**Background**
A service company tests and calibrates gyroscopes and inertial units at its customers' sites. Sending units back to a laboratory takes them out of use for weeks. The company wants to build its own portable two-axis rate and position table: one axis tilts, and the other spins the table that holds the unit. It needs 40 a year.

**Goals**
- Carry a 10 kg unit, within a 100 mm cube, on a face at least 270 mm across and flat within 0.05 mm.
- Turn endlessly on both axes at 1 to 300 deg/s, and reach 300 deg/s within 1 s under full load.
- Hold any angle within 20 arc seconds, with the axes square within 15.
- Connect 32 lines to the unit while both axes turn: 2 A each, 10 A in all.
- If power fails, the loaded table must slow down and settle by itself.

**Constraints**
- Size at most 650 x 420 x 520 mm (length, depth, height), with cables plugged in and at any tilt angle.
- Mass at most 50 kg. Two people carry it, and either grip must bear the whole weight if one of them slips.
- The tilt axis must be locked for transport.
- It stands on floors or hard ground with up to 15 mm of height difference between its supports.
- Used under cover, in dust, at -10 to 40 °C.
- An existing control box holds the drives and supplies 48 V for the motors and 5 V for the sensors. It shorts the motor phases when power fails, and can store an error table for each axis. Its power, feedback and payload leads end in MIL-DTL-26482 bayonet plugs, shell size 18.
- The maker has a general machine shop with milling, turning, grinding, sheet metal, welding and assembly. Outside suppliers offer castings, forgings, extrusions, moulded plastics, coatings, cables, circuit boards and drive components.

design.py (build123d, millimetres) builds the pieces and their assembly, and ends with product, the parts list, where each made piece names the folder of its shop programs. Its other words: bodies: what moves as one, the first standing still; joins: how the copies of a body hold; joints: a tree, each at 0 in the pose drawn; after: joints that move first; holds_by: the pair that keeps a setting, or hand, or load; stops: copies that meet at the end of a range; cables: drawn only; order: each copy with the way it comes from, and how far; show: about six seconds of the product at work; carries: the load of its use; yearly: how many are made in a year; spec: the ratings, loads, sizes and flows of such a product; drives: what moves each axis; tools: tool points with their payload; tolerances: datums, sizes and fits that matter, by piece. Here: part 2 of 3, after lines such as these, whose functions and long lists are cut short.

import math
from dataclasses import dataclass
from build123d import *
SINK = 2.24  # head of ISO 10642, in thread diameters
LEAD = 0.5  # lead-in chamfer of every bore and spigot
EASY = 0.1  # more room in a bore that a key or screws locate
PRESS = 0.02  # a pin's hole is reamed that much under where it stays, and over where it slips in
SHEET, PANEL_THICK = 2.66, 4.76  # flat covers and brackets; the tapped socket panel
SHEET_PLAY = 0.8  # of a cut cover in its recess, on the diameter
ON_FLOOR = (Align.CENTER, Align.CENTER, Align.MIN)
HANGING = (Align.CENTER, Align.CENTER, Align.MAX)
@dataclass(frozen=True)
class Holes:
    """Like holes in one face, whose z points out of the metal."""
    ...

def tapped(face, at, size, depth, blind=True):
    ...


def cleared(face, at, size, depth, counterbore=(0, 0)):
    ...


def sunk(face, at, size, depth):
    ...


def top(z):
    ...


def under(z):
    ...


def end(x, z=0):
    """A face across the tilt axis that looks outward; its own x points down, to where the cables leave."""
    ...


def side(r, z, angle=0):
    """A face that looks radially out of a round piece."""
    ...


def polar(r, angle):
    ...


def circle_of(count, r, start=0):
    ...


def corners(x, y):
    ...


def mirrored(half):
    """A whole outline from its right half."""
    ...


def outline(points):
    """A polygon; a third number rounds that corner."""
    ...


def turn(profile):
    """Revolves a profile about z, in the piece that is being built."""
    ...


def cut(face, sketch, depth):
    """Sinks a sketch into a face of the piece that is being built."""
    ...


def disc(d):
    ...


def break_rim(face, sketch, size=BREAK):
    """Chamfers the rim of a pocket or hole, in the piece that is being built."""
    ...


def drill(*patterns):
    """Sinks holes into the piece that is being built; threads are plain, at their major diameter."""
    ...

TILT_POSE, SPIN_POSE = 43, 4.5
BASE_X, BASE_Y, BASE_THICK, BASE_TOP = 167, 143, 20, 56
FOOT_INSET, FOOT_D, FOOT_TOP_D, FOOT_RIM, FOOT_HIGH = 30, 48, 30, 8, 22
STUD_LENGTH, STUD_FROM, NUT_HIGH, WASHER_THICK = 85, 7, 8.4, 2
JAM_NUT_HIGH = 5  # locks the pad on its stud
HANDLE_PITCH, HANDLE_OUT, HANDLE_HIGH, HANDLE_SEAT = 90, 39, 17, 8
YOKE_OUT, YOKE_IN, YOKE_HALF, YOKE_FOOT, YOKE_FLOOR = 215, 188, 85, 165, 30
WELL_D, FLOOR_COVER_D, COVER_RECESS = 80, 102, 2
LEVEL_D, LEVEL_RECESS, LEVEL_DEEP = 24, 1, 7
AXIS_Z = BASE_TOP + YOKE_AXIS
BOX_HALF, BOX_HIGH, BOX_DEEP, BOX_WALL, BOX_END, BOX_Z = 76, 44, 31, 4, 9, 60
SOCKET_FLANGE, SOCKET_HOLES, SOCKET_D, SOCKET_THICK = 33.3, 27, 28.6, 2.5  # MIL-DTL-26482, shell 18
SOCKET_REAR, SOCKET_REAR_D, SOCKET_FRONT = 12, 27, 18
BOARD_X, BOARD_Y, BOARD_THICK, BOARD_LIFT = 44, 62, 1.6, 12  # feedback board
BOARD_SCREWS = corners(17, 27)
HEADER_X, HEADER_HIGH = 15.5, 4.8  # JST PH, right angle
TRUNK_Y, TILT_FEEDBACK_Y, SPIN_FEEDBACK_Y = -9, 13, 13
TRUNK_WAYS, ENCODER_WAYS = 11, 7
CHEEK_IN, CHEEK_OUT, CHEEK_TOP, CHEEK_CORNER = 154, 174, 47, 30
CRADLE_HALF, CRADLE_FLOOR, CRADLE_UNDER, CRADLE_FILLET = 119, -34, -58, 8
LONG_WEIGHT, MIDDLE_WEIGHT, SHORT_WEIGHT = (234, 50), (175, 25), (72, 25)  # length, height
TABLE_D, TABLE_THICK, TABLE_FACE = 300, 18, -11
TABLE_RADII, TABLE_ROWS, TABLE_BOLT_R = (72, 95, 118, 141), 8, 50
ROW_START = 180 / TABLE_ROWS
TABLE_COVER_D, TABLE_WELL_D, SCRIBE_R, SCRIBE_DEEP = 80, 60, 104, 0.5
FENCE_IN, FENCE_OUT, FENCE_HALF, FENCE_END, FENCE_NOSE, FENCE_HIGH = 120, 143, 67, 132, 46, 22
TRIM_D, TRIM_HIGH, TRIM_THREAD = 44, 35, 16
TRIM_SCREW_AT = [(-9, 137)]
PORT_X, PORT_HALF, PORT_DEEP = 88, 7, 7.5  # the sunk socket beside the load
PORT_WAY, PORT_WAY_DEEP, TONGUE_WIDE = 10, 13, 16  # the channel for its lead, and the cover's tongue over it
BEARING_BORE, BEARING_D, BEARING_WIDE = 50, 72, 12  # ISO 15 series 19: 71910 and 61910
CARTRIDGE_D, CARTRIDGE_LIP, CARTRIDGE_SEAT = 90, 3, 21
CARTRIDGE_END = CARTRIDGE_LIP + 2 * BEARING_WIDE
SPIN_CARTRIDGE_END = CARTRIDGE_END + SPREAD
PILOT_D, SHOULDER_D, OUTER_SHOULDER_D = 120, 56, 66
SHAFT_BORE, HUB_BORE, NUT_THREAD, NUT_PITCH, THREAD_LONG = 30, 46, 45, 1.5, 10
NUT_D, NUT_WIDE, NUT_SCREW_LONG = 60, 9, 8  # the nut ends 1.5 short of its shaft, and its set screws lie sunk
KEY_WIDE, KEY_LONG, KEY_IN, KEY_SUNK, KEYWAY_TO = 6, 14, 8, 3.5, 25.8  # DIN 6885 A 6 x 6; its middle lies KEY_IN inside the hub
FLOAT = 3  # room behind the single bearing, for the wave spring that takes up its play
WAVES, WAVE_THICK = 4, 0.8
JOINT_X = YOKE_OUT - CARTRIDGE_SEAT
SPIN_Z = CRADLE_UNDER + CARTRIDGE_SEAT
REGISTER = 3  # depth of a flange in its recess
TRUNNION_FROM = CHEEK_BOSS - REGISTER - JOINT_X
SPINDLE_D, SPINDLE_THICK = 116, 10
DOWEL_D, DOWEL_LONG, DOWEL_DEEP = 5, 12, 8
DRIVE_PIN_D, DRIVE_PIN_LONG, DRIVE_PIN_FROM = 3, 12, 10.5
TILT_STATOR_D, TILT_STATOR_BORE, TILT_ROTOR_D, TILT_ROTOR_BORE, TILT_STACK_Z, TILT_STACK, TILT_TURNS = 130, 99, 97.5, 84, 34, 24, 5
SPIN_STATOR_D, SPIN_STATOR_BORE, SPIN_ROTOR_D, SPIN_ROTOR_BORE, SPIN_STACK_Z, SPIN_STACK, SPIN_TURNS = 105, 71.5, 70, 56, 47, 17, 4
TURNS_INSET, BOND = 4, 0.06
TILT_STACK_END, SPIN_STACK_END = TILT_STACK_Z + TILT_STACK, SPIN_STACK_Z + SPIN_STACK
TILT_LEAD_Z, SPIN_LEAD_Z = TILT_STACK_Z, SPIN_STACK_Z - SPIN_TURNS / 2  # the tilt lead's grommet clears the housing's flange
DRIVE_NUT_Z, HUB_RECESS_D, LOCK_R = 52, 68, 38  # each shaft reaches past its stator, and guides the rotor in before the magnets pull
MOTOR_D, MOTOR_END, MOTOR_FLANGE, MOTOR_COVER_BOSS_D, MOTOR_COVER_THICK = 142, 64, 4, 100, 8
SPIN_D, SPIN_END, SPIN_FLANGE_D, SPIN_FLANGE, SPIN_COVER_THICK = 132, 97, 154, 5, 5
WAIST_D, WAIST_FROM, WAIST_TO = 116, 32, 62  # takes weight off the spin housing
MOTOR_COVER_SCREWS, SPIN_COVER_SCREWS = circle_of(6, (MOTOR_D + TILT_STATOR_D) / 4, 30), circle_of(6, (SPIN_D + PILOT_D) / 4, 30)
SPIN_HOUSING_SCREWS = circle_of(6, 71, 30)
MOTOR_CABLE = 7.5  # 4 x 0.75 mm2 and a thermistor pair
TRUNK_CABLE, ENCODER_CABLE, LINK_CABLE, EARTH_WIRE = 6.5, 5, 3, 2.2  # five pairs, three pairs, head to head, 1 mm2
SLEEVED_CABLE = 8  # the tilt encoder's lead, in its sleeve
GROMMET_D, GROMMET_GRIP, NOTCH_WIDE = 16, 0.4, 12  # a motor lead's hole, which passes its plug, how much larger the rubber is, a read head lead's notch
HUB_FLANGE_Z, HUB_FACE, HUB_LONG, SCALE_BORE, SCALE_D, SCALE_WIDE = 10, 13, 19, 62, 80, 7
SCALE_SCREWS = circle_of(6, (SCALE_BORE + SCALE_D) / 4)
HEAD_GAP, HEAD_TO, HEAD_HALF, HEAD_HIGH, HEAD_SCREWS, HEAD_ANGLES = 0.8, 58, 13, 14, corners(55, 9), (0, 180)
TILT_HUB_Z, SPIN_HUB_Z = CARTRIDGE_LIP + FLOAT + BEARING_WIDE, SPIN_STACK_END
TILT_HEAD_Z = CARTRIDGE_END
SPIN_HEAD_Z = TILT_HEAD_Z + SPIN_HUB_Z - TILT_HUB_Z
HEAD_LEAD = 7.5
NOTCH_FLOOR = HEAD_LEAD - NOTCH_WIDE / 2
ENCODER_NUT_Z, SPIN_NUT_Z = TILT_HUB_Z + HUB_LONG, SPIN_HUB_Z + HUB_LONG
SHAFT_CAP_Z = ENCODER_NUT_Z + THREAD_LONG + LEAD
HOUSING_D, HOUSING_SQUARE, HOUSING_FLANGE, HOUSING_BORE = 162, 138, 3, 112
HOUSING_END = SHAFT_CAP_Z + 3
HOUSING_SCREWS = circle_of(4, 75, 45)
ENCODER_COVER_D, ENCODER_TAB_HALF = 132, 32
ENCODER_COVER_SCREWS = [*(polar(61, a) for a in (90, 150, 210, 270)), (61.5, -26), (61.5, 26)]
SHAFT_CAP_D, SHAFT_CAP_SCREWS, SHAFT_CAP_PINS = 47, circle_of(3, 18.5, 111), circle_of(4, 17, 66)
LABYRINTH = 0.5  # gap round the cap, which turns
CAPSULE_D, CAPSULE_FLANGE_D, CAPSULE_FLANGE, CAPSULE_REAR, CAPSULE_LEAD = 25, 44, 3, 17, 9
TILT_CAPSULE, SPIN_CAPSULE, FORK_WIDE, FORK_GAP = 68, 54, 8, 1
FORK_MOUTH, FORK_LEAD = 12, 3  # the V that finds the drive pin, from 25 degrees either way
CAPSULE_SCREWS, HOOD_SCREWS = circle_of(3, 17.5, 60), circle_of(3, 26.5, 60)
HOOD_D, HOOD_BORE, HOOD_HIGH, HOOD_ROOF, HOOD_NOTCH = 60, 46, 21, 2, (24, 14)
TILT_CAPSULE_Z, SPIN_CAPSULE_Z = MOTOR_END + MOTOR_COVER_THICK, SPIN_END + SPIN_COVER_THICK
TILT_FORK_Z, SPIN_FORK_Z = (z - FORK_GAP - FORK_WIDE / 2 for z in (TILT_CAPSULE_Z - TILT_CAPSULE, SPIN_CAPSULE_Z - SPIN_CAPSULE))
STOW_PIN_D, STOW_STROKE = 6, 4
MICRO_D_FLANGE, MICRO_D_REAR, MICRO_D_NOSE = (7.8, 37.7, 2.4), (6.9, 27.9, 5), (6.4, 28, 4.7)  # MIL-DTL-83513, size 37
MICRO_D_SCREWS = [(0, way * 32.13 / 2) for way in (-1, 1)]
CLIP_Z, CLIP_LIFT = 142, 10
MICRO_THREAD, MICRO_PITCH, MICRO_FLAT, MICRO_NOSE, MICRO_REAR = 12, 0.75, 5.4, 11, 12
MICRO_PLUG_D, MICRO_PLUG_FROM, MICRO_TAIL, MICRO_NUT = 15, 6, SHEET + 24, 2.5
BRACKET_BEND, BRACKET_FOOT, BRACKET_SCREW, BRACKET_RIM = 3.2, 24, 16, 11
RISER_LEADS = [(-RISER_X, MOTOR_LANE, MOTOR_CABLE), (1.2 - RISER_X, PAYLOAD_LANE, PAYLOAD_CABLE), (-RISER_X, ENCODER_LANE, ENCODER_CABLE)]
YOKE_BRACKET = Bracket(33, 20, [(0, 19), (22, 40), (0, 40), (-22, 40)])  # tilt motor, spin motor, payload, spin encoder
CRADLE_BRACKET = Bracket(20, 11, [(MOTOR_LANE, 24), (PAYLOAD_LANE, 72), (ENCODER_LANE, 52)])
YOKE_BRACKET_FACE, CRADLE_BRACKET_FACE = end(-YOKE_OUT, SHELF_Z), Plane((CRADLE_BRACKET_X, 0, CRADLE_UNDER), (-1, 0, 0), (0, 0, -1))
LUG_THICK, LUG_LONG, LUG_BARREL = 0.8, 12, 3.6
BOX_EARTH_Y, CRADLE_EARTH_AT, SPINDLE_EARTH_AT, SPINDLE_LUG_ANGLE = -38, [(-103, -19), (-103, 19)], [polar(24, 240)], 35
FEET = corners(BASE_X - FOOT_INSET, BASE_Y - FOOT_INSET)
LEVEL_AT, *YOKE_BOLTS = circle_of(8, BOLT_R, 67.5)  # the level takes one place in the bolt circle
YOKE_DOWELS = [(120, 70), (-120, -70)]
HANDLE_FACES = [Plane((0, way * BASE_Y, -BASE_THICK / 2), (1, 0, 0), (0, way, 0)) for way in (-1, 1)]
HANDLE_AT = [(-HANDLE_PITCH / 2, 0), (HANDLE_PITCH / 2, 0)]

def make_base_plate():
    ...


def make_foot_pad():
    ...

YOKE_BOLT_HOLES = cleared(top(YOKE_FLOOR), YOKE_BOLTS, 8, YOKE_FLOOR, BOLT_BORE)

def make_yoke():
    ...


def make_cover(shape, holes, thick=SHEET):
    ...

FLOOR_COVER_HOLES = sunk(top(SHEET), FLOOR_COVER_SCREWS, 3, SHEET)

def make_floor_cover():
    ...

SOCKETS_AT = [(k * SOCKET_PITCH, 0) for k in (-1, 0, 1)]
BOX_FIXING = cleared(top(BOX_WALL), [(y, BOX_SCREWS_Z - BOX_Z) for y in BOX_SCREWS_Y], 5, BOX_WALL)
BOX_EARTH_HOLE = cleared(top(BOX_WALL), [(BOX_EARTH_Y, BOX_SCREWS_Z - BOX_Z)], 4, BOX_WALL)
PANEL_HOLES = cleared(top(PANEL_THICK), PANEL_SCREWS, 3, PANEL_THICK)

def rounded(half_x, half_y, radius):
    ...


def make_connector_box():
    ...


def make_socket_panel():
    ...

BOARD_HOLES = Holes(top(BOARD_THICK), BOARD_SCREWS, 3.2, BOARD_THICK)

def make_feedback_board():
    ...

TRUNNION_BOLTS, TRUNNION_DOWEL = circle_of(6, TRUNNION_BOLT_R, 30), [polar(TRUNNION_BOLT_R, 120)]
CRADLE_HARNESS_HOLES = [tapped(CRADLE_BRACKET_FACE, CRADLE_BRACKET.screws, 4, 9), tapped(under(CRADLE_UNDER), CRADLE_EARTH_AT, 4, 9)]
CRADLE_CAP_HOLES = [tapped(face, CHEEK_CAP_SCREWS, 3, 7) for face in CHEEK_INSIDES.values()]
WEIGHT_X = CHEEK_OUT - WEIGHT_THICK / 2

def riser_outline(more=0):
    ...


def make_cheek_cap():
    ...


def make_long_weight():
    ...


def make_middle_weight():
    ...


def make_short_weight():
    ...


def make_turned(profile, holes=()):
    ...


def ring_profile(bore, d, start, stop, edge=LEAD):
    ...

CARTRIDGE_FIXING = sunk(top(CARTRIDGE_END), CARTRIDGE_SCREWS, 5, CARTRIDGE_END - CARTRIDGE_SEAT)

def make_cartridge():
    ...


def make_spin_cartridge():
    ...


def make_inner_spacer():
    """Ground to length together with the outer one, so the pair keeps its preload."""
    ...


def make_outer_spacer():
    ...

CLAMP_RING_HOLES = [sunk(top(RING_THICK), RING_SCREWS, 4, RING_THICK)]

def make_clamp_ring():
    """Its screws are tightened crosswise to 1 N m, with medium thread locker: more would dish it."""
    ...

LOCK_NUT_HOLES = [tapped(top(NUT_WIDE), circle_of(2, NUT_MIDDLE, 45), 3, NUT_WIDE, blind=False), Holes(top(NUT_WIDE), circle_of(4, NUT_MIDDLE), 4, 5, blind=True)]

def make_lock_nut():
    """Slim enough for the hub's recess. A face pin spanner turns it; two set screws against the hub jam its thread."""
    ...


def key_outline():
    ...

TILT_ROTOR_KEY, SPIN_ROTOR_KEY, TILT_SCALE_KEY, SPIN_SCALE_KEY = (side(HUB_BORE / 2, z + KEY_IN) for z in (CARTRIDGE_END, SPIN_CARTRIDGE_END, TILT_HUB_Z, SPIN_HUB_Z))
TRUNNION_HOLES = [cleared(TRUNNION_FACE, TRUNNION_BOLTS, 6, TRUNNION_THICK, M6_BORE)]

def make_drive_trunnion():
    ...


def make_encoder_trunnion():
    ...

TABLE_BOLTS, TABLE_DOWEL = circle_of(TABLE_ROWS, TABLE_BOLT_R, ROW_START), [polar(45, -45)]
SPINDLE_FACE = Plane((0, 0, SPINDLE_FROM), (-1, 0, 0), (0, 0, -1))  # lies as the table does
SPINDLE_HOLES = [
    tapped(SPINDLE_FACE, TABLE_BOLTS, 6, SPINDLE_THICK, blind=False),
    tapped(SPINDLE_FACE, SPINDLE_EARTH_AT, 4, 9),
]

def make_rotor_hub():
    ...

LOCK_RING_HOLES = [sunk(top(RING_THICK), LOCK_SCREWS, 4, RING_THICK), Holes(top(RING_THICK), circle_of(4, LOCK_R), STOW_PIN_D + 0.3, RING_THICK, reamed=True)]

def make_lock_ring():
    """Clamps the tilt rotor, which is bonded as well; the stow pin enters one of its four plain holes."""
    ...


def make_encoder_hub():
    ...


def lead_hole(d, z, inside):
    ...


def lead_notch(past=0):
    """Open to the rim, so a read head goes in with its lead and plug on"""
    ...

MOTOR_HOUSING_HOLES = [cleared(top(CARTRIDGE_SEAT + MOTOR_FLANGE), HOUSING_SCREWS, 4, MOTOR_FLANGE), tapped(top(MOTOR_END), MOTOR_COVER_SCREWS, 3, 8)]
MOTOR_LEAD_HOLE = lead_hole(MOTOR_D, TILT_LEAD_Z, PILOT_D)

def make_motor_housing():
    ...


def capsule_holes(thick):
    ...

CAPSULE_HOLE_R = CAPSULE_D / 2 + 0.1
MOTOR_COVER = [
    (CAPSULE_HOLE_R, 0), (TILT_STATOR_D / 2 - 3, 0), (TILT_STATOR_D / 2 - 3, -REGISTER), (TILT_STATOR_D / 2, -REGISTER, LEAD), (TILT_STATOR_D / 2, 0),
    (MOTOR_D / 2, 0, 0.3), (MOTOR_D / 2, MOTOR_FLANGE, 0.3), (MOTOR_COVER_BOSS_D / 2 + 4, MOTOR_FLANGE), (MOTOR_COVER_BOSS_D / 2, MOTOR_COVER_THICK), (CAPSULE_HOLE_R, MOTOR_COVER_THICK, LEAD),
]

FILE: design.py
MOTOR_COVER_HOLES = [
    cleared(top(MOTOR_FLANGE), MOTOR_COVER_SCREWS, 3, MOTOR_FLANGE),
    capsule_holes(MOTOR_COVER_THICK),
    Holes(top(MOTOR_COVER_THICK), [(-LOCK_R, 0)], 10, MOTOR_COVER_THICK, pitch=1),
]


def make_motor_cover():
    return make_turned(MOTOR_COVER, MOTOR_COVER_HOLES)


SPIN_HOUSING = [
    (PILOT_D / 2, CARTRIDGE_SEAT, LEAD), (SPIN_FLANGE_D / 2, CARTRIDGE_SEAT, LEAD), (SPIN_FLANGE_D / 2, CARTRIDGE_SEAT + SPIN_FLANGE, LEAD),
    (SPIN_D / 2, CARTRIDGE_SEAT + SPIN_FLANGE), (SPIN_D / 2, WAIST_FROM, LEAD), (WAIST_D / 2, WAIST_FROM), (WAIST_D / 2, WAIST_TO), (SPIN_D / 2, WAIST_TO, LEAD),
    (SPIN_D / 2, SPIN_END, 0.3), (PILOT_D / 2, SPIN_END, LEAD), (PILOT_D / 2, SPIN_HEAD_Z),
    ((SPIN_STATOR_D + BOND) / 2, SPIN_HEAD_Z, LEAD), ((SPIN_STATOR_D + BOND) / 2, SPIN_STACK_Z), (SPIN_STATOR_D / 2 - 2, SPIN_STACK_Z),
    (SPIN_STATOR_D / 2 - 2, CARTRIDGE_END + 1), (PILOT_D / 2, CARTRIDGE_END + 1),
]
SPIN_HOUSING_HOLES = [
    cleared(top(CARTRIDGE_SEAT + SPIN_FLANGE), SPIN_HOUSING_SCREWS, 5, SPIN_FLANGE),
    tapped(top(SPIN_END), SPIN_COVER_SCREWS, 3, 8),
    tapped(top(SPIN_HEAD_Z), HEAD_SCREWS, 3, 7),
]
SPIN_LEAD_HOLE = lead_hole(WAIST_D, SPIN_LEAD_Z, SPIN_STATOR_D - 4)
SPIN_NOTCH_DEEP, TILT_NOTCH_DEEP = SPIN_END - SPIN_HEAD_Z - NOTCH_FLOOR, SHAFT_CAP_Z - TILT_HEAD_Z - NOTCH_FLOOR


def make_spin_housing():
    with BuildPart() as housing:
        turn(SPIN_HOUSING)
        cut(top(SPIN_END), lead_notch(), SPIN_NOTCH_DEEP)
        drill(*SPIN_HOUSING_HOLES, SPIN_LEAD_HOLE)
    return housing.part


SPIN_COVER = [
    (CAPSULE_HOLE_R, 0), (PILOT_D / 2 - 3, 0), (PILOT_D / 2 - 3, -REGISTER), ((PILOT_D - BOND) / 2, -REGISTER, LEAD), ((PILOT_D - BOND) / 2, 0),
    (SPIN_D / 2, 0, 0.3), (SPIN_D / 2, SPIN_COVER_THICK, 0.3), (CAPSULE_HOLE_R, SPIN_COVER_THICK, LEAD),
]
SPIN_COVER_HOLES = [cleared(top(SPIN_COVER_THICK), SPIN_COVER_SCREWS, 3, SPIN_COVER_THICK), capsule_holes(SPIN_COVER_THICK)]


def make_spin_cover():
    return make_turned(SPIN_COVER, SPIN_COVER_HOLES)


HOOD = [(0, HOOD_HIGH - HOOD_ROOF), (HOOD_BORE / 2, HOOD_HIGH - HOOD_ROOF), (HOOD_BORE / 2, 0, LEAD), (HOOD_D / 2, 0), (HOOD_D / 2, HOOD_HIGH, LEAD), (0, HOOD_HIGH)]
HOOD_HOLES = cleared(top(HOOD_HIGH), HOOD_SCREWS, 3, HOOD_HIGH)


def hood_notch(past=0):
    half = HOOD_NOTCH[0] / 2
    return outline([(CAPSULE_D / 2 - past, -half), (HOOD_D / 2 + past, -half), (HOOD_D / 2 + past, half), (CAPSULE_D / 2 - past, half)])


def make_hood():
    with BuildPart() as hood:
        turn(HOOD)
        cut(under(0), hood_notch(), HOOD_NOTCH[1])
        drill(HOOD_HOLES)
    return hood.part


ENCODER_HOUSING = [
    ((PILOT_D + EASY) / 2, CARTRIDGE_SEAT, LEAD), (HOUSING_D / 2, CARTRIDGE_SEAT), (HOUSING_D / 2, HOUSING_END), (HOUSING_BORE / 2, HOUSING_END),
    (HOUSING_BORE / 2, CARTRIDGE_END + 0.5), ((PILOT_D + EASY) / 2, CARTRIDGE_END + 0.5),
]
ENCODER_HOUSING_HOLES = [cleared(top(HOUSING_END), HOUSING_SCREWS, 4, HOUSING_END - CARTRIDGE_SEAT, (9, 4.5)), tapped(top(SHAFT_CAP_Z), ENCODER_COVER_SCREWS, 3, 7)]


def housing_square():
    return outline(corners(HOUSING_SQUARE / 2, HOUSING_SQUARE / 2))


def head_rooms():
    """Recesses in the bore, round the read heads"""
    room = outline([(x, y, 4) for x, y in ((44, -HEAD_HALF - 4), (HEAD_TO + 1.5, -HEAD_HALF - 4), (HEAD_TO + 1.5, HEAD_HALF + 4), (44, HEAD_HALF + 4))])
    return [Rot(0, 0, angle) * room for angle in HEAD_ANGLES]


def encoder_cover_outline(play=0, past=0):
    """A disc with a tab that runs out to the housing's lower edge."""
    r, tab = (ENCODER_COVER_D + play) / 2, (HOUSING_SQUARE / 2, ENCODER_TAB_HALF + play / 2)
    angle = math.degrees(math.atan2(tab[1], tab[0]) + math.acos(r / math.hypot(*tab)))
    edge = [polar(r, angle), tab, *[(tab[0] + past, tab[1])] * bool(past)]
    with BuildSketch() as cover:
        with BuildLine():
            ThreePointArc(polar(r, -angle), (-r, 0), polar(r, angle))
            Polyline(*edge, *[(x, -y) for x, y in reversed(edge)])
        make_face()
    face = cover.face()
    return face if face.normal_at().Z > 0 else -face


def make_encoder_housing():
    with BuildPart() as housing:
        turn(ENCODER_HOUSING)
        cut(top(HOUSING_END), (disc(HOUSING_D + 2) - housing_square()), HOUSING_END - CARTRIDGE_SEAT - HOUSING_FLANGE)
        cut(top(HOUSING_END), encoder_cover_outline(SHEET_PLAY), HOUSING_END - SHAFT_CAP_Z)
        for room in head_rooms():
            cut(top(HOUSING_END), room, HOUSING_END - CARTRIDGE_END)
        cut(top(SHAFT_CAP_Z), lead_notch(), TILT_NOTCH_DEEP)
        drill(*ENCODER_HOUSING_HOLES)
    return housing.part


ENCODER_COVER_HOLES = sunk(top(SHEET), ENCODER_COVER_SCREWS, 3, SHEET)


def encoder_cover_blank():
    return (encoder_cover_outline() - disc(SHAFT_CAP_D + 2 * LABYRINTH)).face()


def make_encoder_cover():
    return make_cover(encoder_cover_blank(), [ENCODER_COVER_HOLES])


SHAFT_CAP = [(0, -2), (SHAFT_BORE / 2 - 0.05, -2, LEAD), (SHAFT_BORE / 2 - 0.05, 0), (SHAFT_CAP_D / 2, 0), (SHAFT_CAP_D / 2, 3, 0.3), (0, 3)]
SHAFT_CAP_HOLES = [sunk(top(3), SHAFT_CAP_SCREWS, 3, 3), Holes(top(3), SHAFT_CAP_PINS, 2, 3)]


def make_shaft_cap():
    return make_turned(SHAFT_CAP, SHAFT_CAP_HOLES)


# ---------------------------------------------------------------- table

TABLE = [
    (TABLE_WELL_D / 2, REGISTER - TABLE_THICK), (SPINDLE_D / 2, REGISTER - TABLE_THICK), (SPINDLE_D / 2, -TABLE_THICK, LEAD),
    (TABLE_D / 2, -TABLE_THICK, LEAD), (TABLE_D / 2, 0, 1), ((TABLE_COVER_D + SHEET_PLAY) / 2, 0, 0.3),
    ((TABLE_COVER_D + SHEET_PLAY) / 2, -SHEET - 0.1), (TABLE_WELL_D / 2, -SHEET - 0.1),
]
TABLE_COVER_Z, TABLE_COVER_SCREWS = TABLE[-1][1], circle_of(4, 34, ROW_START)
TABLE_HOLES = [
    cleared(top(0), TABLE_BOLTS, 6, TABLE_THICK - REGISTER, (12, 7)),
    tapped(top(0), [p for r in TABLE_RADII for p in circle_of(TABLE_ROWS, r, ROW_START)], 6, 12),
    Holes(top(0), TABLE_DOWEL, DOWEL_D - PRESS, TABLE_THICK - REGISTER, reamed=True),
    tapped(top(TABLE_COVER_Z), TABLE_COVER_SCREWS, 3, 7),
]
TRIM_SCREW_HOLE = tapped(top(0), TRIM_SCREW_AT, 5, 12)
PORT_HOLES = tapped(top(-PORT_DEEP), [(PORT_X + x, y) for x, y in MICRO_D_SCREWS], 2, 5)


def strip(start, stop, wide, radius=2.5):
    return Pos((start + stop) / 2, 0) * rounded((stop - start) / 2, wide / 2, radius)


def port_pockets():
    """Outlines and depths: the tongue's seat, the socket's recess, the room for its back, the channel from the well. The socket is laid in from above, ready wired"""
    return [
        (strip(TABLE_WELL_D / 2, PORT_X, TONGUE_WIDE + SHEET_PLAY), -TABLE_COVER_Z),
        (strip(PORT_X - PORT_HALF, PORT_X + PORT_HALF, MICRO_D_FLANGE[1] + 4.3), PORT_DEEP),
        (strip(PORT_X - PORT_HALF + 1, PORT_X + PORT_HALF - 1, MICRO_D_REAR[1] + 0.5), PORT_WAY_DEEP),
        (strip(TABLE_WELL_D / 2 - 4, PORT_X, PORT_WAY), PORT_WAY_DEEP),
    ]


def table_rims():
    """Of the two pockets that open in the face, and the bolts' counterbores."""
    return [*(pocket for pocket, _ in port_pockets()[:2]), *(Pos(x, y) * disc(TABLE_HOLES[0].counterbore[0]) for x, y in TABLE_BOLTS)]


def make_table():
    """Face and seat are ground parallel; the face is then scraped by hand, and its marks are left off"""
    with BuildPart() as table:
        turn(TABLE)
        with BuildSketch(Plane.XZ):  # a scribed circle to centre the load by
            Polygon((SCRIBE_R - SCRIBE_DEEP, 0), (SCRIBE_R, -SCRIBE_DEEP), (SCRIBE_R + SCRIBE_DEEP, 0), align=None)
        revolve(axis=Axis.Z, mode=Mode.SUBTRACT)
        for pocket, depth in port_pockets():
            cut(top(0), pocket, depth)
        for shape in table_rims():
            break_rim(top(0), shape)
        drill(*TABLE_HOLES, TRIM_SCREW_HOLE, PORT_HOLES)
    return table.part


TABLE_COVER_HOLES = sunk(top(SHEET), TABLE_COVER_SCREWS, 3, SHEET)


def table_cover_outline():
    with BuildSketch() as cover:
        Circle(TABLE_COVER_D / 2)
        add(strip(0, PORT_X - PORT_HALF, TONGUE_WIDE))
    return cover.face()


def make_table_cover():
    """Closes the well where the slip ring's leads turn outward; its tongue keeps them in their channel."""
    return make_cover(table_cover_outline(), [TABLE_COVER_HOLES])


FENCE_AT = [polar(TABLE_RADII[-1], 270 + way * ROW_START) for way in (-1, 1)]
FENCE_HOLES = [
    cleared(top(FENCE_HIGH), FENCE_AT, 6, FENCE_HIGH, (12, 7)),
    cleared(top(FENCE_HIGH), [(x, FENCE_AT[0][1]) for x in (-28, 28)], 6, FENCE_HIGH, (13, 14)),
    tapped(top(FENCE_HIGH), [(-10, -137)], 6, 12),
]


def fence_outline():
    return outline(mirrored([(FENCE_NOSE, -FENCE_OUT), (FENCE_HALF, -FENCE_END), (FENCE_HALF, -FENCE_IN)]))


def make_fence():
    """The heading reference, and no stop: the load is clamped in the middle of the table and set parallel to it."""
    with BuildPart() as fence:
        extrude(fence_outline(), FENCE_HIGH)
        drill(*FENCE_HOLES)
    return fence.part


TRIM_AT = [polar(TABLE_RADII[0], 90 + way * ROW_START) for way in (-1, 1)]
TRIM_WEIGHT = [(3, 0), (TRIM_D / 2, 0, LEAD), (TRIM_D / 2, TRIM_HIGH, LEAD), (3.5, TRIM_HIGH), (3.5, TRIM_THREAD + 0.3), (3, TRIM_THREAD)]


def make_trim_weight():
    """Two of them balance the fence. For a load wider than the rated cube they move outward in their rows."""
    return make_turned(TRIM_WEIGHT)


# ---------------------------------------------------------------- socket brackets


def socket_hole():
    """Its flat keeps the socket from turning."""
    with BuildSketch() as hole:
        Circle(MICRO_THREAD / 2 + EASY)
        split(bisect_by=Plane.YZ.offset(MICRO_FLAT + EASY), keep=Keep.BOTTOM)
    return hole.face()


def socket_faces(size, x, way):
    return [Plane((x, y, z), (0, 0, 1), (way, 0, 0)) for y, z in size.sockets]


def make_bracket(size):
    with BuildPart() as bracket:
        section = [(0, 0, BRACKET_BEND + SHEET), (BRACKET_FOOT, 0), (BRACKET_FOOT, SHEET), (SHEET, SHEET, BRACKET_BEND), (SHEET, size.high), (0, size.high)]
        extrude(Plane.XZ * outline(section), size.half, both=True)
        fillet(bracket.edges().filter_by(Axis.X).group_by(Axis.Z)[-1] + bracket.edges().filter_by(Axis.Z).group_by(Axis.X)[-1], 3)
        for face in socket_faces(size, SHEET, 1):
            cut(face, socket_hole(), SHEET)
        drill(size.fixing)
    return bracket.part


def make_yoke_bracket():
    """The tilt motor and the tilt slip ring are plugged in here."""
    return make_bracket(YOKE_BRACKET)


def make_cradle_bracket():
    """The tilt slip ring's rotor is plugged in here, to the spin unit's leads."""
    return make_bracket(CRADLE_BRACKET)


# ---------------------------------------------------------------- bought parts

CAP_HEAD = {3: (5.5, 2.5), 4: (7, 3), 5: (8.5, 4), 6: (10, 5), 8: (13, 6)}  # ISO 4762: head, key


def hexagon(across):
    return outline(circle_of(6, across / math.sqrt(3)))


def make_cap_screw(d, length):
    head, key = CAP_HEAD[d]
    with BuildPart() as screw:
        turn([(0, -length), (d / 2, -length, d / 10), (d / 2, 0), (head / 2, 0), (head / 2, d, d / 10), (0, d)])
        cut(top(d), hexagon(key), 0.55 * d)
    return screw.part


def make_sunk_screw(d, length):
    with BuildPart() as screw:
        turn([(0, -length), (d / 2, -length, d / 10), (d / 2, (1 - SINK) * d / 2), (SINK * d / 2, 0), (0, 0)])
        cut(top(0), hexagon({3: 2, 4: 2.5, 5: 3}[d]), 0.4 * d)
    return screw.part


def make_button_screw(length):
    with BuildPart() as screw:
        turn([(0, -length), (1.5, -length, 0.3), (1.5, 0), (2.85, 0), (2.85, 0.3), (2.4, 1), (1.4, 1.65), (0, 1.65)])
        cut(top(1.65), hexagon(2), 1)
    return screw.part


def make_pin(d, start, stop):
    return make_turned([(0, start), (d / 2, start, d / 10), (d / 2, stop, d / 10), (0, stop)])


def make_set_screw(d, length):
    with BuildPart() as screw:
        add(make_pin(d, -length, 0))
        cut(top(0), hexagon(d / 2), 0.6 * d)
    return screw.part


def make_foot_nut(high):
    with BuildPart() as nut:
        turn([(5, 0), (8, 0), (9.3, 0.9), (9.3, high - 0.9), (8, high), (5, high)])
        extrude(hexagon(16), high, mode=Mode.INTERSECT)
    return nut.part


def make_tube(bore, d, start, stop):
    return make_turned([p[:2] for p in ring_profile(bore, d, start, stop)])


HANDLE_HOLES = cleared(top(HANDLE_OUT), HANDLE_AT, 6, HANDLE_OUT, (11, HANDLE_OUT - HANDLE_SEAT))


def make_handle():
    with BuildPart() as handle:
        plan = [(54, 0), (54, 13, 12), (35, HANDLE_OUT, 4)]
        grip = [(36, 0), (28, HANDLE_OUT - 10, 4)]
        extrude(Plane.XZ * (outline(mirrored(plan)) - outline(mirrored(grip))), HANDLE_HIGH / 2, both=True)
        fillet([e for e in handle.edges().filter_by(Plane.XZ) if e.center().Z > 0.1], 2)
        drill(HANDLE_HOLES)
    return handle.part


def make_level():
    return make_turned([(0, -LEVEL_DEEP), (8.95, -LEVEL_DEEP), (8.95, 0), (LEVEL_D / 2, 0), (LEVEL_D / 2, 1.5, 0.5), (7.5, 1.5), (7.5, 0.3), (4, 0.9), (0, 1.1)])


SOCKET_FIXING = Holes(top(SOCKET_THICK), corners(SOCKET_HOLES / 2, SOCKET_HOLES / 2), 3.2, SOCKET_THICK)


def make_socket():
    with BuildPart() as socket:
        extrude(rounded(SOCKET_FLANGE / 2, SOCKET_FLANGE / 2, 3), SOCKET_THICK)
        turn([(0, -SOCKET_REAR), (SOCKET_REAR_D / 2, -SOCKET_REAR, 1), (SOCKET_REAR_D / 2, 0), (SOCKET_D / 2, 0), (SOCKET_D / 2, SOCKET_FRONT, 0.7), (12, SOCKET_FRONT), (12, 8), (0, 8)])
        drill(SOCKET_FIXING, Holes(top(8), circle_of(10, 8.5) + circle_of(5, 4), 1.4, 4))
    return socket.part


PLUG_END, BUSH_LONG, TAIL_D, BOOT_R = 46, 8, 13, 14


def make_plug():
    with BuildPart() as plug:
        nut = [(r, z) for z0 in (6, 11, 16) for r, z in ((15.3, z0), (16.5, z0 + 0.6), (16.5, z0 + 2.9), (15.3, z0 + 3.5))]
        turn([(0, 8), (12, 8), (12, SOCKET_FRONT), (SOCKET_D / 2, SOCKET_FRONT), (SOCKET_D / 2, 6), *nut, (12.5, 21), (12.5, 23), (14, 23), (14, 38, 1), (10.5, 38), (10.5, PLUG_END), (7, PLUG_END), (7, 40), (0, 40)])
        for angle in range(0, 360, 45):  # flutes of the backshell
            cut(side(14, 30.5, angle), outline(corners(6, 4)), 0.5)
        extrude(top(38) * (rounded(14.5, 3.5, 1) - disc(20)), PLUG_END - 39)  # ears of the cable clamp
    return plug.part


def make_cable_bush():
    return make_turned([(TAIL_D / 2, -6), (7, -6), (7, 0), (10, 0), (10, BUSH_LONG, 1.5), (TAIL_D / 2, BUSH_LONG)])


def make_boot(bend, length):
    """The lead to the control box leaves through it; the lead itself is left out"""
    with BuildPart() as boot:
        extrude(top(-6) * disc(TAIL_D), BUSH_LONG + 6)
        knee = Axis((-BOOT_R, 0, BUSH_LONG), (0, -1, 0))
        revolve(top(BUSH_LONG) * disc(TAIL_D), knee, bend)
        extrude((top(BUSH_LONG) * disc(TAIL_D)).rotate(knee, bend), length)
    return boot.part


def make_spacer(d, across, high, stud, deep):
    with BuildPart() as spacer:
        extrude(hexagon(across), high)
        Cylinder(d / 2, stud, align=HANGING)
        cut(top(high), disc(d), deep)
    return spacer.part


def make_micro_socket():
    """Mounted from behind, so its lead stays on it; the contacts and the keyway are left off"""
    r = MICRO_THREAD / 2
    with BuildPart() as socket:
        turn([(0, -MICRO_REAR), (6.7, -MICRO_REAR, 0.2), (6.7, -2), (MICRO_PLUG_D / 2, -2), (MICRO_PLUG_D / 2, 0), (r, 0), (r, MICRO_NOSE, LEAD), (4.5, MICRO_NOSE), (4.5, 4), (0, 4)])
        cut(top(MICRO_NOSE), Pos(MICRO_FLAT + 1, 0) * outline(corners(1, r)), MICRO_NOSE)
    return socket.part


def make_micro_plug():
    r, bore = MICRO_PLUG_D / 2, MICRO_THREAD / 2
    return make_turned([(0, 4.5), (4.45, 4.5, LEAD), (4.45, MICRO_NOSE), (bore, MICRO_NOSE), (bore, MICRO_PLUG_FROM), (r, MICRO_PLUG_FROM, LEAD), (r, 16, LEAD), (6.5, 16), (5.5, MICRO_TAIL), (0, MICRO_TAIL)])


LUG_FIXING = Holes(top(LUG_THICK), [(0, 0)], 4.3, LUG_THICK)


def make_lug():
    """The wire leaves toward +x."""
    with BuildPart() as lug:
        Cylinder(4, LUG_THICK, align=ON_FLOOR)
        extrude(strip(0, LUG_LONG - 4, LUG_BARREL - 1, 0.3), LUG_THICK)
        barrel = Plane((LUG_LONG, 0, LUG_BARREL / 2), z_dir=(1, 0, 0))
        extrude(barrel * disc(LUG_BARREL), -5)
        cut(barrel, disc(EARTH_WIRE - 0.6), 5)
        drill(LUG_FIXING)
    return lug.part


def make_header(ways):
    """A keyed header with its plug in; the leads leave toward +x."""
    with BuildPart() as header:
        extrude(outline([(-1.4, -ways - 0.95), (6.3, -ways - 0.95), (6.3, ways + 0.95), (-1.4, ways + 0.95)]), HEADER_HIGH)
        extrude(top(0.4) * outline([(6.3, -ways - 0.5), (9, -ways - 0.5), (9, ways + 0.5), (6.3, ways + 0.5)]), HEADER_HIGH - 0.6)
    return header.part


def make_bearing_ring(outer):
    """The balls and their cage are drawn as one track on the inner ring"""
    split_r, track = (BEARING_BORE + BEARING_D) / 4, 2.5
    with BuildPart() as ring:
        if outer:
            turn([(split_r + 0.05, 0), (BEARING_D / 2, 0, 0.6), (BEARING_D / 2, BEARING_WIDE, 0.6), (split_r + 0.05, BEARING_WIDE)])
        else:
            turn([(BEARING_BORE / 2, 0, 0.6), (split_r, 0), (split_r, BEARING_WIDE), (BEARING_BORE / 2, BEARING_WIDE, 0.6)])
        with Locations((0, 0, BEARING_WIDE / 2)):
            Torus(split_r, track + 0.05 * outer, mode=Mode.SUBTRACT if outer else Mode.ADD)
    return ring.part


def make_wave_spring():
    """Its waves are drawn 0.3 into the outer ring that they press."""
    rise, inner, outer = FLOAT + 0.3 - WAVE_THICK, OUTER_SHOULDER_D / 2 - 1, BEARING_D / 2 - 0.3
    sections = [(angle, rise * math.sin(math.radians(WAVES * angle / 2)) ** 2) for angle in range(0, 360, 15)]
    with BuildPart() as spring:
        loft([Rot(0, 0, angle) * (Plane.XZ * outline([(inner, z), (outer, z), (outer, z + WAVE_THICK), (inner, z + WAVE_THICK)])) for angle, z in sections])
    return spring.part


def make_key():
    with BuildPart() as key:
        extrude(key_outline(), KEY_WIDE)
    return key.part


def make_stator(d, bore, stack, turns):
    r = d / 2 - TURNS_INSET
    return make_turned([(bore / 2, 0), (bore / 2 + 1, 0), (bore / 2 + 1, -turns, 1), (r, -turns, 0.3), (r, 0), (d / 2, 0, 0.6), (d / 2, stack), (r, stack), (r, stack + turns, 1), (bore / 2 + 1, stack + turns, 1), (bore / 2 + 1, stack), (bore / 2, stack)])


def make_rotor(d, bore, stack, poles):
    with BuildPart() as rotor:
        turn([(bore / 2, 0, 0.6), (d / 2, 0), (d / 2, stack), (bore / 2, stack, 0.6)])
        with PolarLocations(d / 2, poles):  # gaps between the magnets
            Box(5, 1.5, stack, align=ON_FLOOR, mode=Mode.SUBTRACT)
    return rotor.part


SCALE_HOLES = cleared(top(SCALE_WIDE), SCALE_SCREWS, 3, SCALE_WIDE)
HEAD_HOLES = Holes(top(HEAD_HIGH), [(x, y) for x, y in HEAD_SCREWS if x > 0], 3.4, HEAD_HIGH, counterbore=(6.5, 3))


def make_scale():
    return make_turned(ring_profile(SCALE_BORE, SCALE_D, 0, SCALE_WIDE, 0.6), [SCALE_HOLES])


def make_read_head():
    with BuildPart() as head:
        near = SCALE_D / 2 + HEAD_GAP
        extrude(outline([(near, -HEAD_HALF), (HEAD_TO, -HEAD_HALF), (HEAD_TO, HEAD_HALF), (near, HEAD_HALF)]), HEAD_HIGH)
        drill(HEAD_HOLES)
    return head.part


CAPSULE_HOLES = cleared(top(CAPSULE_FLANGE), CAPSULE_SCREWS, 3, CAPSULE_FLANGE)


def make_capsule(length):
    r = CAPSULE_D / 2
    return make_turned([(0, -10), (10.05, -10), (10.05, 6 - length), (8.05, 6 - length), (8.05, -length), (r, -length, LEAD), (r, 0), (CAPSULE_FLANGE_D / 2, 0), (CAPSULE_FLANGE_D / 2, CAPSULE_FLANGE), (r, CAPSULE_FLANGE), (r, CAPSULE_REAR, 1), (0, CAPSULE_REAR)], [CAPSULE_HOLES])


def make_capsule_rotor(length):
    """Drawn about the middle of its fork. Pin and fork are in view from the shaft's open end, where the rotor is turned by its leads until they meet."""
    half, slot = FORK_WIDE / 2, DRIVE_PIN_D / 2 + 0.05
    neck, stop = half + FORK_GAP + 6.05, half + FORK_GAP + length - 10.05
    with BuildPart() as rotor:
        turn([(0, -half), (CAPSULE_D / 2, -half, LEAD), (CAPSULE_D / 2, half), (8, half), (8, neck), (10, neck), (10, stop), (0, stop)])
        fork = mirrored([(FORK_MOUTH / 2, -half), (slot, FORK_LEAD - half), (slot, half)])
        cut(Plane((-CAPSULE_D / 2, 0, 0), (0, -1, 0), (-1, 0, 0)), outline(fork), 3.5)
    return rotor.part


def make_plunger_body():
    with BuildPart() as body:
        extrude(hexagon(12), 16)
        Cylinder(5, MOTOR_COVER_THICK, align=HANGING)
        cut(top(16), disc(STOW_PIN_D + 0.05), 16 + MOTOR_COVER_THICK)
        cut(top(12), disc(8), STOW_STROKE + 2)
    return body.part

def make_plunger_pin():
    """Drawn pulled back, in its rest position."""
    r, knob = STOW_PIN_D / 2, 16 + STOW_STROKE + 0.5
    return make_turned([(0, -MOTOR_COVER_THICK - 1), (r, -MOTOR_COVER_THICK - 1, LEAD), (r, 10), (3.9, 10), (3.9, 12), (r, 12), (r, knob), (5, knob), (5, knob + 2), (8, knob + 4), (8, knob + 9, 2), (0, knob + 9)])


def make_grommet():
    """Slit along one side, it is folded round a motor's lead once the plug is through; it leaves the cores room to reach the end turns."""
    r = (GROMMET_D + GROMMET_GRIP) / 2
    return make_turned([(MOTOR_CABLE / 2, -4), (r, -4, 0.8), (r, 0), (r + 0.7, 0), (r + 0.7, 2, 0.8), (MOTOR_CABLE / 2, 2)])


def make_slit_grommet(cable_d, outside, high):
    """Slit underneath, it is pushed down the notch over a read head's lead; its lips lie either side of the wall, and the cover shuts it in."""
    half, lip, near, far = (NOTCH_WIDE + GROMMET_GRIP) / 2, NOTCH_WIDE / 2 + 2, HEAD_TO + 0.2, outside + 1.5
    plan = [(near, lip), (near + 1.2, lip), (near + 1.2, half), (outside, half), (outside, lip), (far, lip)]
    with BuildPart() as grommet:
        extrude(top(NOTCH_FLOOR) * outline(plan + [(x, -y) for x, y in reversed(plan)]), NOTCH_WIDE)
        extrude(top(NOTCH_FLOOR) * strip(PILOT_D / 2, outside, 2 * half, 0.3), high)
        cut(side(far, HEAD_LEAD), disc(cable_d), far - near)
    return grommet.part


def make_riser_grommet():
    """Slit along its holes, it is folded round the three leads and pushed into the riser's mouth."""
    with BuildPart() as grommet:
        extrude(riser_outline(GROMMET_GRIP), 6)
        for x, y, d in RISER_LEADS:
            cut(top(6), Pos(x, y) * disc(d), 6)
    return grommet.part


CLIP_FIXING = Holes(top(1.5), [(9, 0)], 4.3, 1.5)


def make_tie_mount():
    with BuildPart() as mount:
        extrude(outline([(-2, -4.5), (13.5, -4.5, 3), (13.5, 4.5, 3), (-2, 4.5)]), 1.5)
        with BuildSketch(Plane.YZ):
            with Locations((0, CLIP_LIFT)):
                Circle(SLEEVED_CABLE / 2 + 1.5)
                Circle(SLEEVED_CABLE / 2, mode=Mode.SUBTRACT)
            Rectangle(6, CLIP_LIFT - SLEEVED_CABLE / 2 - 0.3, align=(Align.CENTER, Align.MIN))
            with Locations((SLEEVED_CABLE / 2 + 3, CLIP_LIFT + 1)):
                Rectangle(5, 4.5)
        extrude(amount=2, both=True)
        drill(CLIP_FIXING)
    return mount.part


MICRO_D_FIXING = Holes(top(MICRO_D_FLANGE[2]), MICRO_D_SCREWS, 2.3, MICRO_D_FLANGE[2])
JACK_HIGH, JACK_STUD, JACK_DEEP = MICRO_D_NOSE[2], MICRO_D_FLANGE[2] + 4, 3.5


def make_table_socket():
    (wide, long, thick), (rear_wide, rear_long, rear), (nose_wide, nose_long, nose) = MICRO_D_FLANGE, MICRO_D_REAR, MICRO_D_NOSE
    with BuildPart() as socket:
        extrude(rounded(wide / 2, long / 2, 1), thick)
        extrude(top(thick) * outline([(a * nose_wide / 2, b * (nose_long / 2 - (a < 0)), 1.5) for a, b in corners(1, 1)]), nose)
        extrude(rounded(rear_wide / 2, rear_long / 2, 0.5), -rear)
        drill(MICRO_D_FIXING)
    return socket.part


# ---------------------------------------------------------------- places

FLOOR = Rot(0, 0, -90)  # the pieces are drawn with the tilt axis along x; the product stands with its sockets toward -y
BASE = FLOOR * Pos(0, 0, BASE_TOP)
CRADLE = FLOOR * Pos(0, 0, AXIS_Z) * Rot(TILT_POSE, 0, 0)
TURNED = CRADLE * Rot(0, 0, SPIN_POSE)
TABLE_TOP = TURNED * Pos(0, 0, TABLE_FACE)
LEFT, RIGHT = (FLOOR * end(way * JOINT_X, AXIS_Z).location for way in (-1, 1))
LEFT_SHAFT, RIGHT_SHAFT = (CRADLE * end(way * JOINT_X).location for way in (-1, 1))
DOWNWARD = Plane((0, 0, SPIN_Z), (-1, 0, 0), (0, 0, -1)).location
SPIN, SPIN_SHAFT = CRADLE * DOWNWARD, TURNED * DOWNWARD
BOX = FLOOR * Plane((BASE_X, 0, BOX_Z), (0, 1, 0), (1, 0, 0)).location
PANEL = BOX * Pos(0, 0, BOX_DEEP)
SOCKETS = [PANEL * Pos(x, y, PANEL_THICK) for x, y in SOCKETS_AT]
BOARD = BASE * Pos(0, 0, BOARD_LIFT)
HEADERS = [BOARD * Pos(way * HEADER_X, y, BOARD_THICK) * Rot(0, 0, 90 - 90 * way) for way, y in ((1, TRUNK_Y), (1, TILT_FEEDBACK_Y), (-1, SPIN_FEEDBACK_Y))]
FLOOR_COVER = BASE * Pos(0, 0, YOKE_FLOOR - COVER_RECESS)
CHEEK_CAPS = [CRADLE * holes.face.location for holes in CRADLE_CAP_HOLES]
STACKS = [CRADLE * Pos(way * WEIGHT_X, 0, CHEEK_TOP) * Rot(0, 0, 90 + 90 * way) for way in (-1, 1)]
MIDDLE_TIER, SHORT_TIER = Pos(0, 0, LONG_WEIGHT[1]), Pos(0, 0, LONG_WEIGHT[1] + MIDDLE_WEIGHT[1])
BRACKETS = [BASE * YOKE_BRACKET_FACE.location, CRADLE * CRADLE_BRACKET_FACE.location]
ON_YOKE = [BRACKETS[0] * face.location for face in socket_faces(YOKE_BRACKET, SHEET, -1)]
ON_CRADLE = [BRACKETS[1] * face.location for face in socket_faces(CRADLE_BRACKET, 0, 1)]
MOTOR_SOCKETS, LINES_SOCKETS, ENCODER_SOCKETS = [*ON_YOKE[:2], ON_CRADLE[0]], [ON_YOKE[2], ON_CRADLE[1]], [ON_YOKE[3], ON_CRADLE[2]]
BOX_LUG = BOX * BOX_EARTH_HOLE.seats[0] * Rot(0, 0, 180)
CRADLE_LUGS = [CRADLE * at for at in CRADLE_HARNESS_HOLES[1].seats]
SPINDLE_LUG = SPIN_SHAFT * SPINDLE_HOLES[1].seats[0] * Rot(0, 0, SPINDLE_LUG_ANGLE)
CLIP = BASE * end(YOKE_OUT, CLIP_Z).location


def along(place, z):
    return place * Pos(0, 0, z)


RINGS = [along(LEFT, CARTRIDGE_END), along(SPIN, SPIN_CARTRIDGE_END)]
ENCODER_HUBS = [along(RIGHT_SHAFT, TILT_HUB_Z), along(SPIN_SHAFT, SPIN_HUB_Z)]
HEADS = [place * Rot(0, 0, angle) for place in (along(RIGHT, TILT_HEAD_Z), along(SPIN, SPIN_HEAD_Z)) for angle in HEAD_ANGLES]
KEYS = [place * face.location for place, face in ((LEFT_SHAFT, TILT_ROTOR_KEY), (SPIN_SHAFT, SPIN_ROTOR_KEY), (RIGHT_SHAFT, TILT_SCALE_KEY), (SPIN_SHAFT, SPIN_SCALE_KEY))]
CAPSULES = [along(LEFT, TILT_CAPSULE_Z), along(SPIN, SPIN_CAPSULE_Z)]
NUTS = [along(place, z) for place, z in ((LEFT_SHAFT, DRIVE_NUT_Z), (RIGHT_SHAFT, ENCODER_NUT_Z), (SPIN_SHAFT, SPIN_NUT_Z))]
TILT_PAIR, SPIN_PAIR = ((CARTRIDGE_LIP, stop - BEARING_WIDE) for stop in (CARTRIDGE_END, SPIN_CARTRIDGE_END))
PLUNGER = CAPSULES[0] * Pos(-LOCK_R, 0)
TABLE_SOCKET = TABLE_TOP * Pos(PORT_X, 0, -PORT_DEEP)


def screws(screw, holes, *places):
    return [place * at * screw for place in places for at in holes.seats]


if __name__ == "__main__":
    foot_pad, foot_stud, foot_washer = make_foot_pad(), make_pin(10, -STUD_LENGTH, 0), make_tube(10.5, 20, 0, WASHER_THICK)
    foot_nut, jam_nut = make_foot_nut(NUT_HIGH), make_foot_nut(JAM_NUT_HIGH)
    handle, socket, plug, bush, spacer, grommet = make_handle(), make_socket(), make_plug(), make_cable_bush(), make_spacer(3, 5.5, BOARD_LIFT, 6, 6.5), make_grommet()
    micro_socket, micro_plug, socket_nut, lug = make_micro_socket(), make_micro_plug(), make_tube(MICRO_THREAD, MICRO_PLUG_D + 1, 0, MICRO_NUT), make_lug()
    cartridge, clamp_ring, lock_nut, key, hood = make_cartridge(), make_clamp_ring(), make_lock_nut(), make_key(), make_hood()
    inner_ring, outer_ring = make_bearing_ring(False), make_bearing_ring(True)
    encoder_hub, scale_ring, read_head, encoder_header = make_encoder_hub(), make_scale(), make_read_head(), make_header(ENCODER_WAYS)
    cheek_cap, trim_weight, stud = make_cheek_cap(), make_trim_weight(), make_set_screw(6, 25)
    long_weight, middle_weight, short_weight = make_long_weight(), make_middle_weight(), make_short_weight()
    yoke_dowel, dowel, drive_pin = make_pin(8, 0, 24), make_pin(DOWEL_D, 0, DOWEL_LONG), make_pin(DRIVE_PIN_D, 0, DRIVE_PIN_LONG)
    sunk_m3, sunk_m4, sunk_m5 = make_sunk_screw(3, 8), make_sunk_screw(4, 10), make_sunk_screw(5, 16)
    assembly = Compound(children=[
        BASE * make_base_plate(),  # Base plate-1
        *[FLOOR * Pos(x, y) * foot_pad for x, y in FEET],  # Foot pad
        *[FLOOR * Pos(x, y, STUD_FROM + STUD_LENGTH) * foot_stud for x, y in FEET],  # Foot stud
        *[FLOOR * Pos(x, y, FOOT_HIGH) * jam_nut for x, y in FEET],  # Jam nut
        *[FLOOR * Pos(x, y, z) * foot_nut for z in (BASE_TOP - BASE_THICK - NUT_HIGH, BASE_TOP + WASHER_THICK) for x, y in FEET],  # Foot nut
        *[BASE * Pos(x, y) * foot_washer for x, y in FEET],  # Foot washer
        *[BASE * face.location * handle for face in HANDLE_FACES],  # Handle
        *screws(make_cap_screw(6, 20), HANDLE_HOLES, *[BASE * face.location for face in HANDLE_FACES]),  # Handle screw
        *[BASE * Pos(x, y, -14) * yoke_dowel for x, y in YOKE_DOWELS],  # Yoke dowel
        BASE * make_yoke(),  # Yoke-1
        *screws(make_cap_screw(8, 30), YOKE_BOLT_HOLES, BASE),  # Yoke bolt
        BASE * Pos(*LEVEL_AT, YOKE_FLOOR - LEVEL_RECESS) * make_level(),  # Level-1
        FLOOR_COVER * make_floor_cover(),  # Floor cover-1
        *screws(sunk_m3, FLOOR_COVER_HOLES, FLOOR_COVER),  # Floor cover screw
        *[BASE * Pos(x, y) * spacer for x, y in BOARD_SCREWS],  # Board spacer
        BOARD * make_feedback_board(),  # Feedback board-1
        *screws(make_button_screw(6), BOARD_HOLES, BOARD),  # Board screw
        HEADERS[0] * make_header(TRUNK_WAYS),  # Trunk connector-1
        *[place * encoder_header for place in HEADERS[1:]],  # Encoder connector
        BOX * make_connector_box(),  # Connector box-1
        *screws(make_cap_screw(5, 12), BOX_FIXING, BOX),  # Box screw
        PANEL * make_socket_panel(),  # Socket panel-1
        *screws(make_button_screw(10), PANEL_HOLES, PANEL),  # Panel screw
        SOCKETS[0] * socket,  # Power socket-1
        SOCKETS[1] * socket,  # Feedback socket-1
        SOCKETS[2] * socket,  # Payload socket-1
        *screws(make_button_screw(8), SOCKET_FIXING, *SOCKETS),  # Socket screw
        SOCKETS[0] * plug,  # Power plug-1
        SOCKETS[1] * plug,  # Feedback plug-1
        *[along(place, PLUG_END) * bush for place in SOCKETS[:2]],  # Cable bush
        along(SOCKETS[0], PLUG_END) * Rot(0, 0, 90) * make_boot(42, 18),  # Power boot-1
        along(SOCKETS[1], PLUG_END) * Rot(0, 0, 90) * make_boot(12, 14),  # Feedback boot-1
        *[place * cartridge for place in (LEFT, RIGHT)],  # Cartridge
        SPIN * make_spin_cartridge(),  # Spin cartridge-1
        *screws(sunk_m5, CARTRIDGE_FIXING, LEFT, RIGHT, SPIN),  # Cartridge screw
        *[along(place, z) * outer_ring for place, pair in ((LEFT, TILT_PAIR), (SPIN, SPIN_PAIR)) for z in pair],  # Paired bearing outer ring
        *[along(place, z) * inner_ring for place, pair in ((LEFT_SHAFT, TILT_PAIR), (SPIN_SHAFT, SPIN_PAIR)) for z in pair],  # Paired bearing inner ring
        along(SPIN, CARTRIDGE_LIP + BEARING_WIDE) * make_outer_spacer(),  # Outer spacer-1
        along(SPIN_SHAFT, CARTRIDGE_LIP + BEARING_WIDE) * make_inner_spacer(),  # Inner spacer-1
        along(RIGHT, CARTRIDGE_LIP) * make_wave_spring(),  # Wave spring-1
        along(RIGHT, CARTRIDGE_LIP + FLOAT) * outer_ring,  # Floating bearing outer ring-1
        along(RIGHT_SHAFT, CARTRIDGE_LIP + FLOAT) * inner_ring,  # Floating bearing inner ring-1
        *[place * clamp_ring for place in RINGS],  # Clamp ring
        *screws(sunk_m4, CLAMP_RING_HOLES[0], *RINGS),  # Clamp ring screw
        *[place * lock_nut for place in NUTS],  # Lock nut
        *screws(make_set_screw(3, NUT_SCREW_LONG), LOCK_NUT_HOLES[0], *[along(place, NUT_SCREW_LONG - NUT_WIDE) for place in NUTS]),  # Nut set screw
        *[along(place, -KEY_SUNK) * key for place in KEYS],  # Key
        *[place * side(DRIVE_PIN_FROM, z, 180).location * drive_pin for place, z in ((LEFT_SHAFT, TILT_FORK_Z), (SPIN_SHAFT, SPIN_FORK_Z))],  # Drive pin
        LEFT_SHAFT * make_drive_trunnion(),  # Drive trunnion-1
        RIGHT_SHAFT * make_encoder_trunnion(),  # Encoder trunnion-1
        *screws(make_cap_screw(6, 16), TRUNNION_HOLES[0], LEFT_SHAFT, RIGHT_SHAFT),  # Trunnion screw
        *[place * Pos(*TRUNNION_DOWEL[0], TRUNNION_FROM - DOWEL_LONG / 2) * dowel for place in (LEFT_SHAFT, RIGHT_SHAFT)],  # Dowel
        SPIN_SHAFT * SPINDLE_FACE.location * Pos(*TABLE_DOWEL[0], -DOWEL_LONG / 2) * dowel,  # Dowel-3
        LEFT_SHAFT * make_rotor_hub(),  # Rotor hub-1
        along(LEFT_SHAFT, TILT_STACK_Z) * make_rotor(TILT_ROTOR_D, TILT_ROTOR_BORE, TILT_STACK, 28),  # Tilt rotor-1
        along(LEFT_SHAFT, TILT_STACK_END) * make_lock_ring(),  # Lock ring-1
        *screws(make_sunk_screw(4, 12), LOCK_RING_HOLES[0], along(LEFT_SHAFT, TILT_STACK_END)),  # Lock ring screw
        LEFT * make_motor_housing(),  # Motor housing-1
        *screws(make_cap_screw(4, 12), MOTOR_HOUSING_HOLES[0], LEFT),  # Motor housing screw
        along(LEFT, TILT_STACK_Z) * make_stator(TILT_STATOR_D, TILT_STATOR_BORE, TILT_STACK, TILT_TURNS),  # Tilt stator-1
        along(LEFT, MOTOR_END) * make_motor_cover(),  # Motor cover-1
        *screws(make_cap_screw(3, 10), MOTOR_COVER_HOLES[0], along(LEFT, MOTOR_END)),  # End cover screw
        PLUNGER * make_plunger_body(),  # Stow plunger body-1
        PLUNGER * make_plunger_pin(),  # Stow plunger pin-1
        CAPSULES[0] * make_capsule(TILT_CAPSULE),  # Tilt slip ring stator-1
        along(LEFT_SHAFT, TILT_FORK_Z) * make_capsule_rotor(TILT_CAPSULE),  # Tilt slip ring rotor-1
        CAPSULES[1] * make_capsule(SPIN_CAPSULE),  # Spin slip ring stator-1
        along(SPIN_SHAFT, SPIN_FORK_Z) * make_capsule_rotor(SPIN_CAPSULE),  # Spin slip ring rotor-1
        *screws(make_cap_screw(3, 8), CAPSULE_HOLES, *CAPSULES),  # Slip ring screw
        *[place * hood for place in CAPSULES],  # Hood
        *screws(make_cap_screw(3, 25), HOOD_HOLES, *CAPSULES),  # Hood screw
        *[place * encoder_hub for place in ENCODER_HUBS],  # Encoder hub
        *[along(place, HUB_FACE) * scale_ring for place in ENCODER_HUBS],  # Encoder ring
        *screws(make_cap_screw(3, 10), SCALE_HOLES, *[along(place, HUB_FACE) for place in ENCODER_HUBS]),  # Encoder ring screw
        *[place * read_head for place in HEADS],  # Read head
        *screws(make_cap_screw(3, 16), HEAD_HOLES, *HEADS),  # Read head screw
        RIGHT * make_encoder_housing(),  # Encoder housing-1
        *screws(make_cap_screw(4, 35), ENCODER_HOUSING_HOLES[0], RIGHT),  # Encoder housing screw
        along(RIGHT, SHAFT_CAP_Z) * make_encoder_cover(),  # Encoder cover-1
        *screws(sunk_m3, ENCODER_COVER_HOLES, along(RIGHT, SHAFT_CAP_Z)),  # Encoder cover screw
        along(RIGHT_SHAFT, SHAFT_CAP_Z) * make_shaft_cap(),  # Shaft cap-1
        *screws(sunk_m3, SHAFT_CAP_HOLES[0], along(RIGHT_SHAFT, SHAFT_CAP_Z)),  # Shaft cap screw
        *[place * hole.face.location * grommet for place, hole in ((LEFT, MOTOR_LEAD_HOLE), (SPIN, SPIN_LEAD_HOLE))],  # Grommet
        HEADS[0] * make_slit_grommet(SLEEVED_CABLE, HOUSING_SQUARE / 2, TILT_NOTCH_DEEP),  # Tilt lead grommet-1
        HEADS[2] * make_slit_grommet(ENCODER_CABLE, SPIN_D / 2, SPIN_NOTCH_DEEP),  # Spin lead grommet-1
        along(CRADLE, CRADLE_UNDER) * make_riser_grommet(),  # Riser grommet-1
        BRACKETS[0] * make_yoke_bracket(),  # Yoke bracket-1
        BRACKETS[1] * make_cradle_bracket(),  # Cradle bracket-1
        *screws(make_cap_screw(4, 10), YOKE_BRACKET.fixing, BRACKETS[0]),  # Bracket screw
        *screws(make_cap_screw(4, 10), CRADLE_BRACKET.fixing, BRACKETS[1]),  # Bracket screw
        *[place * micro_socket for place in MOTOR_SOCKETS],  # Motor socket
        *[place * micro_socket for place in LINES_SOCKETS],  # Lines socket
        *[place * micro_socket for place in ENCODER_SOCKETS],  # Encoder socket
        *[along(place, SHEET) * socket_nut for place in ON_YOKE + ON_CRADLE],  # Socket nut
